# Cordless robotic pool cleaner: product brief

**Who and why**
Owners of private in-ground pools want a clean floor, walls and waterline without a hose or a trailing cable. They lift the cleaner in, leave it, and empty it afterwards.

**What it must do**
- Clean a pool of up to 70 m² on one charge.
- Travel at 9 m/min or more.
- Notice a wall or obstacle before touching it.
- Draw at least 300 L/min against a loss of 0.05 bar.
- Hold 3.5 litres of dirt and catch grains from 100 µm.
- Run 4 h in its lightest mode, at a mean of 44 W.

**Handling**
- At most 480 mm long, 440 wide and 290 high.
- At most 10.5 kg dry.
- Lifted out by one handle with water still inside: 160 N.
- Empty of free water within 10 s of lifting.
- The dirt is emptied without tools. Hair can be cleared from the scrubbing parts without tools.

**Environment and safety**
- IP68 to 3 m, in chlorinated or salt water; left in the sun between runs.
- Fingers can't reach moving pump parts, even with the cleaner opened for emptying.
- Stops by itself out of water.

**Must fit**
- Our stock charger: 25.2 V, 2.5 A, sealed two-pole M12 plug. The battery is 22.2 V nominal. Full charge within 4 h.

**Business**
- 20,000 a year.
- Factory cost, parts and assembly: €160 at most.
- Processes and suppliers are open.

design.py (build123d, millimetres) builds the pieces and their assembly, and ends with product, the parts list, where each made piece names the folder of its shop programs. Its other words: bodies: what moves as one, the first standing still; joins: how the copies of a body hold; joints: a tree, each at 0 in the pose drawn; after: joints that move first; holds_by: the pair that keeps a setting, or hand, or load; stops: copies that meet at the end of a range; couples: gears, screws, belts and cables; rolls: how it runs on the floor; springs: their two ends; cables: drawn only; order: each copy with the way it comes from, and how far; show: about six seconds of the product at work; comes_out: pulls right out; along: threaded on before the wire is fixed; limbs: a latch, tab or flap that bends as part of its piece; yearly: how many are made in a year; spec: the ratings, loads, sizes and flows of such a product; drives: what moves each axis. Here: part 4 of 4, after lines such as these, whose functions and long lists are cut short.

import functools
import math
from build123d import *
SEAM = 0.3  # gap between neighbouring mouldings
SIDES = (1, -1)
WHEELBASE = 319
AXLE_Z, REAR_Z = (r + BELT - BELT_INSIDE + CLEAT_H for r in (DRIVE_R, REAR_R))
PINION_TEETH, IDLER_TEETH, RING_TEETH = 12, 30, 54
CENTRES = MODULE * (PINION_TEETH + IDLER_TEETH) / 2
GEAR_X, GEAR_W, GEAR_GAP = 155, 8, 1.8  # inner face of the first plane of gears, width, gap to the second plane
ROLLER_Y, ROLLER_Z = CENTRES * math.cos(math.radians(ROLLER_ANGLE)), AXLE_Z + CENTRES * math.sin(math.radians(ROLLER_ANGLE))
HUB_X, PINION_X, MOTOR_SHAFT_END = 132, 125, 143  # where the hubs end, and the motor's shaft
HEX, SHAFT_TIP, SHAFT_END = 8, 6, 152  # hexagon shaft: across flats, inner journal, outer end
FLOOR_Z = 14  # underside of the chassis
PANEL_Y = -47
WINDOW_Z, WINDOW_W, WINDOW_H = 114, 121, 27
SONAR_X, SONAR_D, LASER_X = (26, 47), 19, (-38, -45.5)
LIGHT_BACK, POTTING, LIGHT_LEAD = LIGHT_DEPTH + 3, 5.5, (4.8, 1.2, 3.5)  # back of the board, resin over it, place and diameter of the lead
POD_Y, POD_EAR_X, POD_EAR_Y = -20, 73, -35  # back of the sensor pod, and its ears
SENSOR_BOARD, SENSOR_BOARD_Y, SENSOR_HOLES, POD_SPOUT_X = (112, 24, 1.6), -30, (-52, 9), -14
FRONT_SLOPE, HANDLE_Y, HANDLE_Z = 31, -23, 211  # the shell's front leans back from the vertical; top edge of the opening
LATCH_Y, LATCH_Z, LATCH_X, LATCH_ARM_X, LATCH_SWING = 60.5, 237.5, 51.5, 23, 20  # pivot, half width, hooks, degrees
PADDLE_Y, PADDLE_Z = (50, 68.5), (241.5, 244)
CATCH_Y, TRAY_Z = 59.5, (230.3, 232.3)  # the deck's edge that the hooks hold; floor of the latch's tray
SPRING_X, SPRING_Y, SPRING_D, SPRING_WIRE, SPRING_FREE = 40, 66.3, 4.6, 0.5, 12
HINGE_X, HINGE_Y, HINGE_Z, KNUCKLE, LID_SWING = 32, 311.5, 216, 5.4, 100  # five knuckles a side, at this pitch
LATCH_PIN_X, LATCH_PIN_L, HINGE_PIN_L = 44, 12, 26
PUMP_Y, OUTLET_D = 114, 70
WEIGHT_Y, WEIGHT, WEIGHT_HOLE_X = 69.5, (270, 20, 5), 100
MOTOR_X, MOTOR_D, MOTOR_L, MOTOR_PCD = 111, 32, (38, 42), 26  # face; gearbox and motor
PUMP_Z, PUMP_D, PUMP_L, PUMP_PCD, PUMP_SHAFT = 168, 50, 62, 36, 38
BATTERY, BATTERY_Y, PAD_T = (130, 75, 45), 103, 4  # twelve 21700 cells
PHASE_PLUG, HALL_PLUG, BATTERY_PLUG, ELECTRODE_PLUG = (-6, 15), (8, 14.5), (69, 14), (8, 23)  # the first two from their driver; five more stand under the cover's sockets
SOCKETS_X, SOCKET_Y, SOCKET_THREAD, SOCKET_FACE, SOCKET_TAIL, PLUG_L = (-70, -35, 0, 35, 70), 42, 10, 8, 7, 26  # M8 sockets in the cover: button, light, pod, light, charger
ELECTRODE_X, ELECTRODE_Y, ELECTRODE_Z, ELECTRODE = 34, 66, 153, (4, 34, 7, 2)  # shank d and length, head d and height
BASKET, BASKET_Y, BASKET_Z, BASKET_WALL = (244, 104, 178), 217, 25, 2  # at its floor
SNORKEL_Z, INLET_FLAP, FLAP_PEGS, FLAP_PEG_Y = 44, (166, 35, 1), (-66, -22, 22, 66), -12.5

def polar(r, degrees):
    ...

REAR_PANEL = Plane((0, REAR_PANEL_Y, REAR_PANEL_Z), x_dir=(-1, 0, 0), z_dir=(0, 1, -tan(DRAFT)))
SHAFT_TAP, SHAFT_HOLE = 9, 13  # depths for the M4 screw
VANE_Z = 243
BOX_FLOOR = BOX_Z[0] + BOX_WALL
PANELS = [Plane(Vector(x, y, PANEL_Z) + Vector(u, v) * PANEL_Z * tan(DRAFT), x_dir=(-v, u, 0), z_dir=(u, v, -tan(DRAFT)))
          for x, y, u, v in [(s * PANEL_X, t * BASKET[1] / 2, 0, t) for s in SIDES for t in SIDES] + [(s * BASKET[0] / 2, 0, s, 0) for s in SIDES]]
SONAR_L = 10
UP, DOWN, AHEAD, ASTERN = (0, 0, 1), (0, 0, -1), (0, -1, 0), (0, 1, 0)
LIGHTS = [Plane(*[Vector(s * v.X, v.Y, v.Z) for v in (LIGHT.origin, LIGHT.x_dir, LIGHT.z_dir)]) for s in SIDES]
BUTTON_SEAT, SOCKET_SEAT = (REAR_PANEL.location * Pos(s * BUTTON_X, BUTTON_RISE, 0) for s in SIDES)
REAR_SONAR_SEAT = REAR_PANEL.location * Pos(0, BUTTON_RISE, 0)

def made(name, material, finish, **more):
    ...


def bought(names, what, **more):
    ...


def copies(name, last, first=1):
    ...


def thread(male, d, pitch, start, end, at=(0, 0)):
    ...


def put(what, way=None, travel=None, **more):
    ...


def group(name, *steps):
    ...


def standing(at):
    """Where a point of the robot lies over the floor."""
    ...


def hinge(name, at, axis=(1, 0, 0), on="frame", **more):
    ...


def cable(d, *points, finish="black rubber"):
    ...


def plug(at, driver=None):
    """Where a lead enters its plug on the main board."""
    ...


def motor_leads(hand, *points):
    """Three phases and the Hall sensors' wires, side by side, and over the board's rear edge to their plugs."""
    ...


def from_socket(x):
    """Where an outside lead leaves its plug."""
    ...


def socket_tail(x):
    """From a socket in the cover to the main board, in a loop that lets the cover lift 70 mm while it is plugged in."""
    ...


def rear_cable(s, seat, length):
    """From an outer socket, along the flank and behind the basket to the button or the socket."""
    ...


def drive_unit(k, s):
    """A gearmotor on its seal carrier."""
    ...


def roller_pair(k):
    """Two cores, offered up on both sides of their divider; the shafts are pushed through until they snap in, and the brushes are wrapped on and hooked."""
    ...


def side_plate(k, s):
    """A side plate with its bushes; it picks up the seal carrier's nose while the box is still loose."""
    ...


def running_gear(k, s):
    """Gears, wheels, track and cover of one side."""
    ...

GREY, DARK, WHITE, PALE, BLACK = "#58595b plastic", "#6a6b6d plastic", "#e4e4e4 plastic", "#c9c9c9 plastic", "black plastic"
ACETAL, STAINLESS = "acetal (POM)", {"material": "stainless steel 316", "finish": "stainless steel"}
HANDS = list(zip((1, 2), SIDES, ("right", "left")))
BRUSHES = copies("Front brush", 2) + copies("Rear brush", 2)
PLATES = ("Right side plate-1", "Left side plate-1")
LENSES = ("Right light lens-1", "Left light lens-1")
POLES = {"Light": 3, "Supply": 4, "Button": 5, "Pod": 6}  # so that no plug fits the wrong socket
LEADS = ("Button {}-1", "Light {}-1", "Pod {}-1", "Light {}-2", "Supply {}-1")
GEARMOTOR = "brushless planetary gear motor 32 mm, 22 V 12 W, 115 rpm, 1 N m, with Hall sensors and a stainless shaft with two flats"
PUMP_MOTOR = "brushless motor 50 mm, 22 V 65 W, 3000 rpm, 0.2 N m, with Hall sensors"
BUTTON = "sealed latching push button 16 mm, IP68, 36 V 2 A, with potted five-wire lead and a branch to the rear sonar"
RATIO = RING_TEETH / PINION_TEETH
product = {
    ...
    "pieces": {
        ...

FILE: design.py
        **made("Right light lens", "PC", "white plastic"), **made("Left light lens", "PC", "white plastic"), **made("Light board", "FR4", "white"),
        **made("Sensor window", "PC", "#1c1c1c plastic"), **made("Sensor pod", "PC", BLACK), **made("Sensor board", "FR4", "black"), **made("Ranger gasket", "foam", "black"),
        **made("Right side plate", "ASA", GREY), **made("Left side plate", "ASA", GREY), **made("Bush", "HDPE", BLACK), **made("Axle bush", "HDPE", BLACK), **made("Side cover", "ASA", WHITE),
        **made("Track", "TPU", "#ececec plastic"), **made("Drive wheel", ACETAL, GREY), **made("Hub cap", ACETAL, GREY), **made("Rear wheel", ACETAL, GREY),

        **made("Idler", ACETAL, WHITE), **made("Pinion", ACETAL, WHITE), **made("Pinion sleeve", "sintered stainless steel", "stainless steel"), **made("Roller gear", ACETAL, WHITE),
        **made("Roller shaft", **STAINLESS, threads=[thread(False, 4, 0.7, SHAFT_END, SHAFT_END - SHAFT_TAP)]), **made("Roller core", "ABS", "#8c8d8f plastic"), **made("Roller plug", "ABS", DARK),
        **made("Front brush", "TPE", PALE), **made("Rear brush", "TPE", PALE), **made("Divider", ACETAL, BLACK),
        **made("Skirt", "TPE", DARK), **made("Skirt bar", "ASA", GREY), **made("Drain flap", "silicone", "grey"), **made("Drain bar", "ASA", GREY), **made("Socket cap", "TPE", DARK), **made("Throat seal", "TPE", DARK),
        **made("Trim weight", **STAINLESS, threads=[thread(False, 4, 0.7, 0, WEIGHT[2], (s * WEIGHT_HOLE_X, 0)) for s in SIDES]),
        **made("Motor box", "PC", BLACK), **made("Box cover", "PC", BLACK), **made("Seal carrier", "PC", BLACK), **made("Electrode", "titanium grade 2", "titanium"),
        **made("Battery clamp", "ABS", BLACK), **made("Battery pad", "foam", "black"), **made("Main board", "FR4", "green"),
        **made("Pump housing", "aluminium A380", "black paint"), **made("Impeller", "PP-GF30", BLACK), **made("Duct", "PP-GF30", BLACK), **made("Guard ring", "PP-GF30", BLACK), **made("Float", "foam", "white"),
        **made("Basket", "PP", GREY), **made("Basket cover", "PP", GREY), **made("Basket handle", "PP", PALE), **made("Coarse frame", "PP", PALE),
        **made("Inlet flap", "silicone", "grey"), **made("Inlet bar", "PP", GREY),
        **made("Coarse mesh", "fabric", "white", folder="mesh"), **made("Fine mesh", "fabric", "white", folder="mesh"),
        **bought("Gearmotor", GEARMOTOR, material="steel", finish="zinc steel", grams=330, threads=[thread(False, 3, 0.5, 0, -7, polar(MOTOR_PCD / 2, 45 + 90 * k)) for k in range(4)]),
        **bought("Gearmotor shaft", GEARMOTOR, **STAINLESS, grams=16, threads=[thread(False, 4, 0.7, MOTOR_SHAFT_END - MOTOR_X, MOTOR_SHAFT_END - MOTOR_X - 10)]),
        **bought("Pump motor", PUMP_MOTOR, material="steel", finish="zinc steel", grams=490, threads=[thread(False, 4, 0.7, 0, -7, polar(PUMP_PCD / 2, 45 + 90 * k)) for k in range(4)]),
        **bought("Pump shaft", PUMP_MOTOR, **STAINLESS, grams=18, threads=[thread(False, 4, 0.7, PUMP_SHAFT, PUMP_SHAFT - 10)]),
        **bought("Battery", "lithium-ion pack 6S2P, 22.2 V 9 Ah, 10 A, with protection board and thermistor", material="PVC", finish="blue plastic", grams=950),
        **bought("Sonar", "sealed ultrasonic transducer 19 mm, 200 kHz, with leads", material="ABS", finish="#1c1c1c plastic", grams=6),
        **bought("Rear sonar", "sealed ultrasonic transducer 14 mm, 200 kHz, IP68, on a branch of the button's lead", material="ABS", finish="#1c1c1c plastic", grams=4),
        **bought("Button body", BUTTON, **STAINLESS, grams=14, threads=[thread(True, 16, 1, 0, -15)]), **bought("Button", BUTTON, **STAINLESS, grams=3),
        **bought("Button nut", "panel nut M16 x 1", **STAINLESS, threads=[thread(False, 16, 1, 0, 3)]),
        **bought("Charging socket", "sealed two-pole M12 panel socket, IP68, 4 A, with potted lead", material="PA6", finish=BLACK, grams=8, threads=[thread(True, 12, 1, 0, -12)]),
        **bought("Socket nut", "panel nut M12 x 1", material="PA6", finish=BLACK, threads=[thread(False, 12, 1, 0, 3)]),
        **bought("Laser ranger", "red laser distance module 650 nm, class 1, lenses 7.5 mm apart, I2C, 3.3 V 40 mA", material="ABS", finish=BLACK, grams=2),
        **bought("Light potting", "polyurethane potting resin", material="resin", finish=BLACK, grams=2.5),
        **{name: entry for lead, poles in POLES.items() for name, entry in (
            bought(f"{lead} socket", f"sealed M8 panel socket, {poles} poles, IP68, rear mount, with O-ring and wires", material="PA6", finish=BLACK, grams=4,
                   threads=[thread(True, SOCKET_THREAD, 0.75, 0, SOCKET_FACE), thread(False, 8, 1, SOCKET_FACE, SOCKET_FACE - 6.5)])
            | bought(f"{lead} plug", f"sealed M8 plug, {poles} poles, IP68, moulded on its lead", material="PA6", finish=BLACK, grams=4, threads=[thread(True, 8, 1, 0, -6)])).items()},
        **bought("Box nut", "panel nut M10 x 0.75", material="PA6", finish=BLACK, threads=[thread(False, SOCKET_THREAD, 0.75, 0, 2.5)]),
        **bought("Relief valve", "sealed one-way relief valve M12 x 1.5 for battery boxes, IP68, opens at 0.35 bar", material="PA6", finish=BLACK, grams=3, threads=[thread(True, 12, 1.5, 0, -8)]),
        **bought("Valve nut", "locknut M12 x 1.5, nylon", material="PA6", finish=BLACK, grams=1, threads=[thread(False, 12, 1.5, 0, 4)]),
        **bought("Shaft seal", "rotary shaft seal 8 x 16 x 5, FKM, stainless spring", material="rubber FKM", finish="brown rubber"),
        **bought("Port O-ring", "ORING 35.5x1.5", material="rubber EPDM"), **bought("Housing O-ring", "ORING 60x2", material="rubber EPDM"),
        **bought("Box O-ring", "O-ring 210 x 3, EPDM, 50 Shore", material="rubber EPDM", finish="black rubber"),
        **bought("Latch pin", "knurled pin 3 x 12", **STAINLESS), **bought("Hinge pin", "knurled pin 3 x 26", **STAINLESS),
        **bought("Plate screw, Axle screw, Foot screw, Shell screw", "TAPPING 4.2x13", **STAINLESS), **bought("Fascia screw", "TAPPING 4.2x25", **STAINLESS),
        **bought("Skirt screw", "countersunk thread-forming screw 3.5 x 13", **STAINLESS, threads=[thread(True, 3.5, -1.3, -2, -13)]),
        **bought("Cover screw, Pocket screw, Handle screw, Housing screw", "TAPPING 3.5x13", **STAINLESS), **bought("Divider screw, Clamp screw, Duct screw, Grip screw", "TAPPING 3.5x9.5", **STAINLESS),
        **bought("Carrier screw, Board screw, Sensor screw, Pod screw, Grille screw", "TAPPING 2.9x9.5", **STAINLESS),
        **bought("Pinion screw", "shoulder screw 5 x 6, M4, with locking patch", **STAINLESS, threads=[thread(True, 4, 0.7, 0, -7)]),
        **bought("Hub screw, Impeller screw", "pan head screw M4 x 10 with locking patch", **STAINLESS, threads=[thread(True, 4, 0.7, 0, -10)]),
        **bought("Weight screw", "pan head screw M4 x 8 with locking patch", **STAINLESS, threads=[thread(True, 4, 0.7, 0, -8)]),
        **bought("Gearmotor screw", "self-sealing pan head screw M3 x 8 with O-ring and locking patch", **STAINLESS, threads=[thread(True, 3, 0.5, 0, -8)]),
        **bought("Pump screw", "self-sealing pan head screw M4 x 8 with O-ring and locking patch", **STAINLESS, threads=[thread(True, 4, 0.7, 0, -8)]),
    },
    "bodies": {
        "frame": ["Chassis-1"],
        **{f"{hand} wheel": [f"Drive wheel-{k}"] for k, _, hand in HANDS},
        **{f"{hand} idler": [f"Idler-{k}"] for k, _, hand in HANDS},
        **{f"{hand} pinion": [f"Pinion-{k}", f"Pinion sleeve-{k}", f"Gearmotor shaft-{k}", f"Pinion screw-{k}"] for k, _, hand in HANDS},
        **{f"{hand} {end} roller": [f"{hub}-{k}", BRUSHES[k + n - 1], *[f"{name}-{k + n}" for name in ("Roller shaft", "Roller core", "Roller plug", "Hub screw")]]
           for k, _, hand in HANDS for end, hub, n in (("front", "Roller gear", 0), ("rear", "Rear wheel", 2))},
        "impeller": ["Impeller-1", "Pump shaft-1", "Impeller screw-1"],
        "lid": ["Lid-1", *copies("Latch pin", 2), *copies("Latch spring", 2)],
        "latch": ["Latch-1"],
        "basket": ["Basket-1", "Inlet flap-1", "Inlet bar-1", "Basket cover-1", "Basket handle-1", *copies("Handle screw", 2), *copies("Coarse mesh", 6), *copies("Fine mesh", 6), *copies("Coarse frame", 6)],
        "button": ["Button-1"],
    },
    "joins": [
        *[[f"Bush-{k + n}", PLATES[k - 1], "press"] for k in (1, 2) for n in (0, 2, 4)], *[[f"{name}-{k}", PLATES[k - 1], how] for k in (1, 2) for name, how in (("Axle bush", "press"), ("Side cover", "snap"))],
        *[[f"Roller shaft-{n}", f"Roller core-{n}", "press"] for n in range(1, 5)], *[[f"Roller plug-{n}", f"Roller core-{n}", "glue"] for n in range(1, 5)],
        *[[f"Roller shaft-{n}", f"Roller plug-{n}", "snap"] for n in range(1, 5)], *[[brush, f"Roller core-{n}", "press"] for n, brush in enumerate(BRUSHES, 1)],
        *[[f"Shaft seal-{n}", seat, "press"] for n, seat in enumerate(["Seal carrier-1"] * 2 + ["Seal carrier-2"] * 2 + ["Pump housing-1"] * 2, 1)],
        *[[f"{name}-{k}", seat, "press"] for k in (1, 2) for name, seat in (("Float", "Box cover-1"), ("Hinge pin", "Shell-1"), ("Latch pin", "Lid-1"))],
        *[[name, seat, "glue"] for k in (1, 2) for name, seat in ((LENSES[k - 1], "Fascia-1"), (f"Light board-{k}", LENSES[k - 1]), (f"Light potting-{k}", LENSES[k - 1]), (f"Sonar-{k}", "Sensor window-1"), (f"Electrode-{k}", "Box cover-1"))],
        ["Sensor window-1", "Sensor pod-1", "weld"],
        ["Battery pad-1", "Battery-1", "glue"], ["Socket cap-1", "Charging socket-1", "press"], ["Rear sonar-1", "Chassis-1", "glue"], ["Guard ring-1", "Duct-1", "weld"], ["Throat seal-1", "Chassis-1", "press"],
        *[[f"Pinion-{k}", f"Pinion sleeve-{k}", "overmould"] for k in (1, 2)], ["Laser ranger-1", "Sensor board-1", "solder"], ["Ranger gasket-1", "Laser ranger-1", "glue"],
        *[[f"{name}-{n}", seat, how] for n in range(1, 7) for name, seat, how in (("Fine mesh", "Basket-1", "weld"), ("Coarse mesh", f"Coarse frame-{n}", "weld"), ("Coarse frame", "Basket-1", "press"))],
        *[[f"{name}-{k}", "Chassis-1", how] for k in (1, 2, 3) for name, how in (("Drain flap", "press"), ("Drain bar", "weld"))], ["Inlet flap-1", "Basket-1", "press"], ["Inlet bar-1", "Basket-1", "weld"], ["Basket cover-1", "Basket-1", "snap"],
    ],
    "joints": [
        *[hinge(f"{hand} {name}", (s * GEAR_X, y, z)) for _, s, hand in HANDS
          for name, y, z in (("wheel", 0, AXLE_Z), ("idler", 0, AXLE_Z), ("pinion", CENTRES, AXLE_Z), ("front roller", ROLLER_Y, ROLLER_Z), ("rear roller", WHEELBASE, REAR_Z))],
        hinge("impeller", (0, PUMP_Y, PUMP_Z), DOWN),
        hinge("lid", (0, HINGE_Y, HINGE_Z), (-1, 0, 0), range=[0, LID_SWING], after={"latch": LATCH_SWING}),
        hinge("latch", (0, LATCH_Y, LATCH_Z), (-1, 0, 0), "lid", range=[0, LATCH_SWING]),
        {"name": "basket", "type": "slide", "on": "frame", "moves": "basket", "at": standing((0, BASKET_Y, BASKET_Z)), "axis": list(UP), "range": [0, 200], "after": {"latch": LATCH_SWING, "lid": LID_SWING}, "comes_out": True, "holds_by": "hand"},
        {"name": "button", "type": "slide", "on": "frame", "moves": "button", "at": standing(BUTTON_SEAT.position), "axis": list(-REAR_PANEL.z_dir), "range": [0, 2.5]},
    ],
    "stops": [{"joint": "lid", "at": 0, "between": ["Lid-1", "Shell-1"]}, {"joint": "lid", "at": LID_SWING, "between": ["Lid-1", "Shell-1"]},
              {"joint": "latch", "at": LATCH_SWING, "between": ["Latch-1", "Lid-1"]}, {"joint": "basket", "at": 0, "between": ["Basket-1", "Chassis-1"]}],
    "couples": [couple for k, _, hand in HANDS for couple in (
        {"follows": f"{hand} front roller", "drive": f"{hand} wheel", "ratio": RATIO, "between": [f"Roller gear-{k}", f"Drive wheel-{k}"]},
        {"follows": f"{hand} idler", "drive": f"{hand} front roller", "ratio": -PINION_TEETH / IDLER_TEETH, "between": [f"Idler-{k}", f"Roller gear-{k}"]},
        {"follows": f"{hand} pinion", "drive": f"{hand} idler", "ratio": -IDLER_TEETH / PINION_TEETH, "between": [f"Pinion-{k}", f"Idler-{k}"]},
        {"follows": f"{hand} rear roller", "drive": f"{hand} wheel", "between": [f"Rear wheel-{k}", f"Drive wheel-{k}"], "belt": f"Track-{k}"})],
    "springs": [{"copy": f"Latch spring-{k}", "from": ["lid", standing((s * SPRING_X, SPRING_Y, TRAY_Z[1]))], "to": ["latch", standing((s * SPRING_X, SPRING_Y, PADDLE_Z[0]))]} for k, s, _ in HANDS],
    # The wheels' ratings are the gearmotor's times 4.5, less 22 % for three wet meshes; the driver's current limit sets the peak.
    "drives": [*[{"joint": f"{hand} wheel", "by": [f"Gearmotor-{k}", f"Gearmotor shaft-{k}"], "rated": 3.5, "peak": 4.6, "speed": 153} for k, _, hand in HANDS],
               {"joint": "impeller", "by": ["Pump motor-1", "Pump shaft-1"], "rated": 0.2, "peak": 0.35, "speed": 18000}],
    # Rails: 22.2 V, 10 A, from the battery through an 8 A fuse and the main switch; 5 V, 0.6 A, and 3.3 V, 0.5 A, made on the main board from that rail or from the charger.
    # Each gearmotor (0.8 A, limited to 1.04 A) and the pump (3.6 A, limited to 6.3 A) has a driver of its own on 22.2 V; one lead brings it three phases, another takes back its Hall signals (5 V).
    # The sensor board takes 3.3 V through the middle socket, and drives both sonars and the laser ranger. Each light takes up to 20 mA from the 22.2 V rail, switched by the controller.
    # The button, through the left outer socket, holds the main switch on: released, it cuts all three drives, the lights and the controller off the battery.
    # The charging socket, through the right outer one, takes 25.2 V at 2.5 A to the battery, by a diode and a switch that the controller closes only while the pack's thermistor reads 0 to 45 C.
    # The rear sonar takes the three free poles of the button's plug, and is driven from the main board.
    # The electrodes go to an input of the controller. The box is shut and leak-tested as a unit; the five outside leads are plugged in once it stands in the chassis.
    "cables": [
        cable(4, ((40, BATTERY_Y + 15, BOX_FLOOR + BATTERY[2]), UP), ((44, 108, 106), (0.3, -0.3, 1)), ((62, 86, 122), (0.5, -1, 0)), plug(BATTERY_PLUG), finish="red rubber"),
        *[lead for _, s, hand in HANDS for lead in motor_leads(hand, ((s * (MOTOR_X - sum(MOTOR_L)), CENTRES, AXLE_Z + 8), (-s, 0, 0), (0, 2 * s, 0)), ((s * 19, 55, 82), (0, 1, 0.2), (2, 0, 0)),
                                                               ((s * 28, 88, 84), (s * 0.3, 1, 0), (2, 0, 0)), ((s * 32, 99, 97), UP, (2, 0, 0)))],
        *motor_leads("pump", ((0.3 - PUMP_D / 2, PUMP_Y, 114), (-1, 0, 0), (0, -2, 0)), ((-60, 128, 114), (-1, 0.2, 0), (0, -2, 0)), ((-82, 114, 115), AHEAD, (2, 0, 0))),
        *[cable(1.5, ((s * (ELECTRODE_X + ELECTRODE[0] / 2), ELECTRODE_Y, ELECTRODE_Z - ELECTRODE[1] + 1), (s, 0, 0)), ((s * 43, 67, 119), (s, 0, 0)), ((s * 52, 60, 119.5), AHEAD), ((s * 42, 53, 120), (-s, 0, 0)),
                ((s * 9 + 6, 66, 119.5), (-0.5 * s, 1, 0)), plug((ELECTRODE_PLUG[0] + s, ELECTRODE_PLUG[1]))) for s in SIDES],
        *[socket_tail(x) for x in SOCKETS_X],
        cable(5, from_socket(0), ((-13, 33, 177), (-0.75, -0.65, 0)), ((-21, 13, 162), (0.1, -0.6, -0.8)), ((-14.5, 3.5, 130), DOWN), ((POD_SPOUT_X, POD_Y + 8, WINDOW_Z), AHEAD), ((POD_SPOUT_X, SENSOR_BOARD_Y, WINDOW_Z), AHEAD)),
        *[cable(LIGHT_LEAD[2], from_socket(s * SOCKETS_X[-2]), ((s * 44, 33, 174), (s * 0.7, -0.7, 0)), ((s * 85, -2, 154), (s * 0.8, -0.4, -0.2)),
                *[(light.from_local_coords((*LIGHT_LEAD[:2], w)), -light.z_dir) for w in (LIGHT_BACK + POTTING + 1, LIGHT_BACK)]) for s, light in zip(SIDES, LIGHTS)],
        *[cable(1, *[((x + s * 1.8, y, WINDOW_Z), ASTERN) for y in (PANEL_Y + SEAM + SONAR_L, SENSOR_BOARD_Y - SENSOR_BOARD[2])]) for x in SONAR_X for s in SIDES],
        rear_cable(-1, BUTTON_SEAT, 24), rear_cable(1, SOCKET_SEAT, 22),
        cable(2.5, ((REAR_SONAR_SEAT * Pos(0, 0, -SONAR_L)).position, AHEAD), ((0, 296, 129), AHEAD), ((-9, 287, 129), (-1, 0, 0)), ((BUTTON_SEAT * Pos(-4, 0, -24)).position, ASTERN)),
    ],
    "order": [
        put("Chassis-1"),
        group("window", put("Sensor window-1"), put(copies("Sonar", 2), ASTERN, 15)),
        group("sensors", put("Sensor board-1"), put("Laser ranger-1", AHEAD, 10), put("Ranger gasket-1", AHEAD, 10)),
        group("pod", put("Sensor pod-1"), put("@sensors", AHEAD, 20), put(copies("Sensor screw", 2), AHEAD, 25), put("@window", AHEAD, 15)),
        *[group(f"light {k}", put(LENSES[k - 1]), put(f"Light board-{k}", light.z_dir, 12), put(f"Light potting-{k}", in_place="poured")) for k, light in enumerate(LIGHTS, 1)],
        group("front", put("Fascia-1"), *[put(f"@light {k}", light.z_dir, 45) for k, light in enumerate(LIGHTS, 1)], put("@pod", ASTERN, 40), put(copies("Pod screw", 2), ASTERN, 35)),
        put("@front", AHEAD, 30), put(copies("Fascia screw", 4), ASTERN, 30),
        put(["Button body-1", "Button-1"], REAR_PANEL.z_dir, 35), put("Charging socket-1", REAR_PANEL.z_dir, 35), put(["Button nut-1", "Socket nut-1"], -REAR_PANEL.z_dir, 25), put("Rear sonar-1", -REAR_PANEL.z_dir, 25), put("Socket cap-1", REAR_PANEL.z_dir, 12),
        put("Trim weight-1", UP, 190), put(copies("Weight screw", 2), DOWN, 15), put(copies("Drain flap", 2) + copies("Skirt", 2), DOWN, 15), put(copies("Drain bar", 2) + copies("Skirt bar", 2), DOWN, 20), put(copies("Skirt screw", 6), DOWN, 20),
        put("Drain flap-3", REAR_PANEL.z_dir, 15), put("Drain bar-3", REAR_PANEL.z_dir, 15), put("Throat seal-1", UP, 170),
        *[drive_unit(k, s) for k, s, _ in HANDS],
        group("pump", put("Pump housing-1"), put(["Pump motor-1", "Pump shaft-1"], DOWN, 85), put(copies("Pump screw", 4), UP, 45), put("Shaft seal-6", UP, 45), put("Shaft seal-5", UP, 45), put("Housing O-ring-1", DOWN, 35)),
        group("cover", put("Box cover-1"), put([lead.format("socket") for lead in LEADS], DOWN, 25), put([*copies("Box nut", 5), "Relief valve-1", *copies("Electrode", 2)], UP, 40), put("Valve nut-1", DOWN, 15),
              put("@pump", UP, 60), put(copies("Housing screw", 4), UP, 45)),
        group("duct", put("Duct-1"), put("Guard ring-1", DOWN, 15)),
        group("box", put("Motor box-1"), put("Battery-1", UP, 90), put("Battery pad-1", UP, 45), put("Battery clamp-1", UP, 80), put(copies("Clamp screw", 4), UP, 85),
              *[step for k, s, _ in HANDS for step in (put(f"Port O-ring-{k}", (s, 0, 0), 10), put(f"@drive {k}", (s, 0, 0), 90), put(copies("Carrier screw", 4 * k, 4 * k - 3), (s, 0, 0), 40))],
              put("Main board-1", UP, 25), put(copies("Board screw", 4), UP, 30), put("Box O-ring-1", UP, 10), put("@cover", UP, 20), put(copies("Cover screw", 16), UP, 30),
              put("@duct", UP, 75), put(copies("Duct screw", 4), UP, 100), put("Impeller-1", UP, 45), put("Impeller screw-1", UP, 45), put(copies("Float", 2), UP, 35)),
        put("@box", UP, 190), *[step for k, s, _ in HANDS for step in side_plate(k, s)], put(copies("Foot screw", 4), DOWN, 20), put([lead.format("plug") for lead in LEADS], UP, 20),
        *[group(f"filter {n}", put(f"Coarse frame-{n}"), put(f"Coarse mesh-{n}", -panel.z_dir, 12)) for n, panel in enumerate(PANELS, 1)],
        group("basket top", put("Basket cover-1"), put("Basket handle-1", UP, 10), put(copies("Handle screw", 2), DOWN, 30)),
        group("basket", put("Basket-1"), *[put(f"Fine mesh-{n}", panel.z_dir, 8) for n, panel in enumerate(PANELS, 1)], *[put(f"@filter {n}", path=[list(panel.z_dir * -4), [0, 0, 180]]) for n, panel in enumerate(PANELS, 1)],
              put("Inlet flap-1", UP, 140), put("Inlet bar-1", UP, 140), put("@basket top", UP, 35)),
        put("@basket", UP, 210),
        group("top", put("Shell-1"), put("Handle grip-1", DOWN, 110), put(copies("Grip screw", 2), DOWN, 115), put("Handle pocket-1", DOWN, 100), put(copies("Pocket screw", 4), DOWN, 110), put("Outlet grille-1", UP, 20), put(copies("Grille screw", 4), UP, 35),
              put("Lid-1", UP, 45), *[put(f"Hinge pin-{k}", (s, 0, 0), 30) for k, s, _ in HANDS],
              put(copies("Latch spring", 2), UP, 25), put("Latch-1", UP, 25, turn={"at": standing((0, LATCH_Y, LATCH_Z)), "axis": [-1, 0, 0], "angle": LATCH_SWING}),
              *[put(f"Latch pin-{k}", path=[[-s * (LATCH_PIN_L - 2), 0, 0], [0, -25, 0], [0, 0, 20]]) for k, s, _ in HANDS]),
        put("@top", UP, 120), put(copies("Shell screw", 4), DOWN, 200),
        *roller_pair(1), *roller_pair(2), *[step for k, s, _ in HANDS for step in running_gear(k, s)],
    ],
    "limbs": [{"name": "inlet flap", "of": "Inlet flap-1", "box": [[-INLET_FLAP[0], FLAP_PEG_Y + 3, -1], [INLET_FLAP[0], INLET_FLAP[1], 3]], "at": standing((0, BASKET_Y + FLAP_PEG_Y + 3, BASKET_Z + SNORKEL_Z + INLET_FLAP[2])), "axis": [1, 0, 0], "range": [0, 70]}],
    "rolls": {"along": list(AHEAD), "wheels": [[f"{hand} rear roller", f"Rear brush-{k}"] for k, _, hand in HANDS], "driven_by": "right rear roller"},
    "show": [{"light": True, "seconds": 0.4}, {"move": {"right wheel": 240, "left wheel": 240, "impeller": 3600}, "seconds": 2, "steady": True},
             {"move": {"right wheel": 0, "left wheel": 0, "impeller": 7200}, "seconds": 1.8, "steady": True},
             {"move": {"latch": LATCH_SWING}, "seconds": 0.3}, {"move": {"lid": LID_SWING}, "seconds": 1}, {"move": {"basket": 150}, "seconds": 1}],
    # The shell's lip shuts the long seam, the suction draws the lid down on the deck, and the throat's seal sends all dirty water through the basket.
    "spec": {"size": [429, 399, 260], "grams": 9200, "volts": 22.2, "watts": 44, "run_hours": 4, "ip": 68,
             "flows": [{"of": "water", "bar": 0.05, "in": standing((0, BASKET_Y, FLOOR_Z + 3)), "out": standing((10.6, PUMP_Y + 6.1, VANE_Z + 5)), "open": {"inlet flap": 70}}],
             "loads": [{"on": "Shell-1", "newtons": 160, "way": [0, -1, 0], "at": standing((0, HANDLE_Y + 4, HANDLE_Z + 8))}]},
}
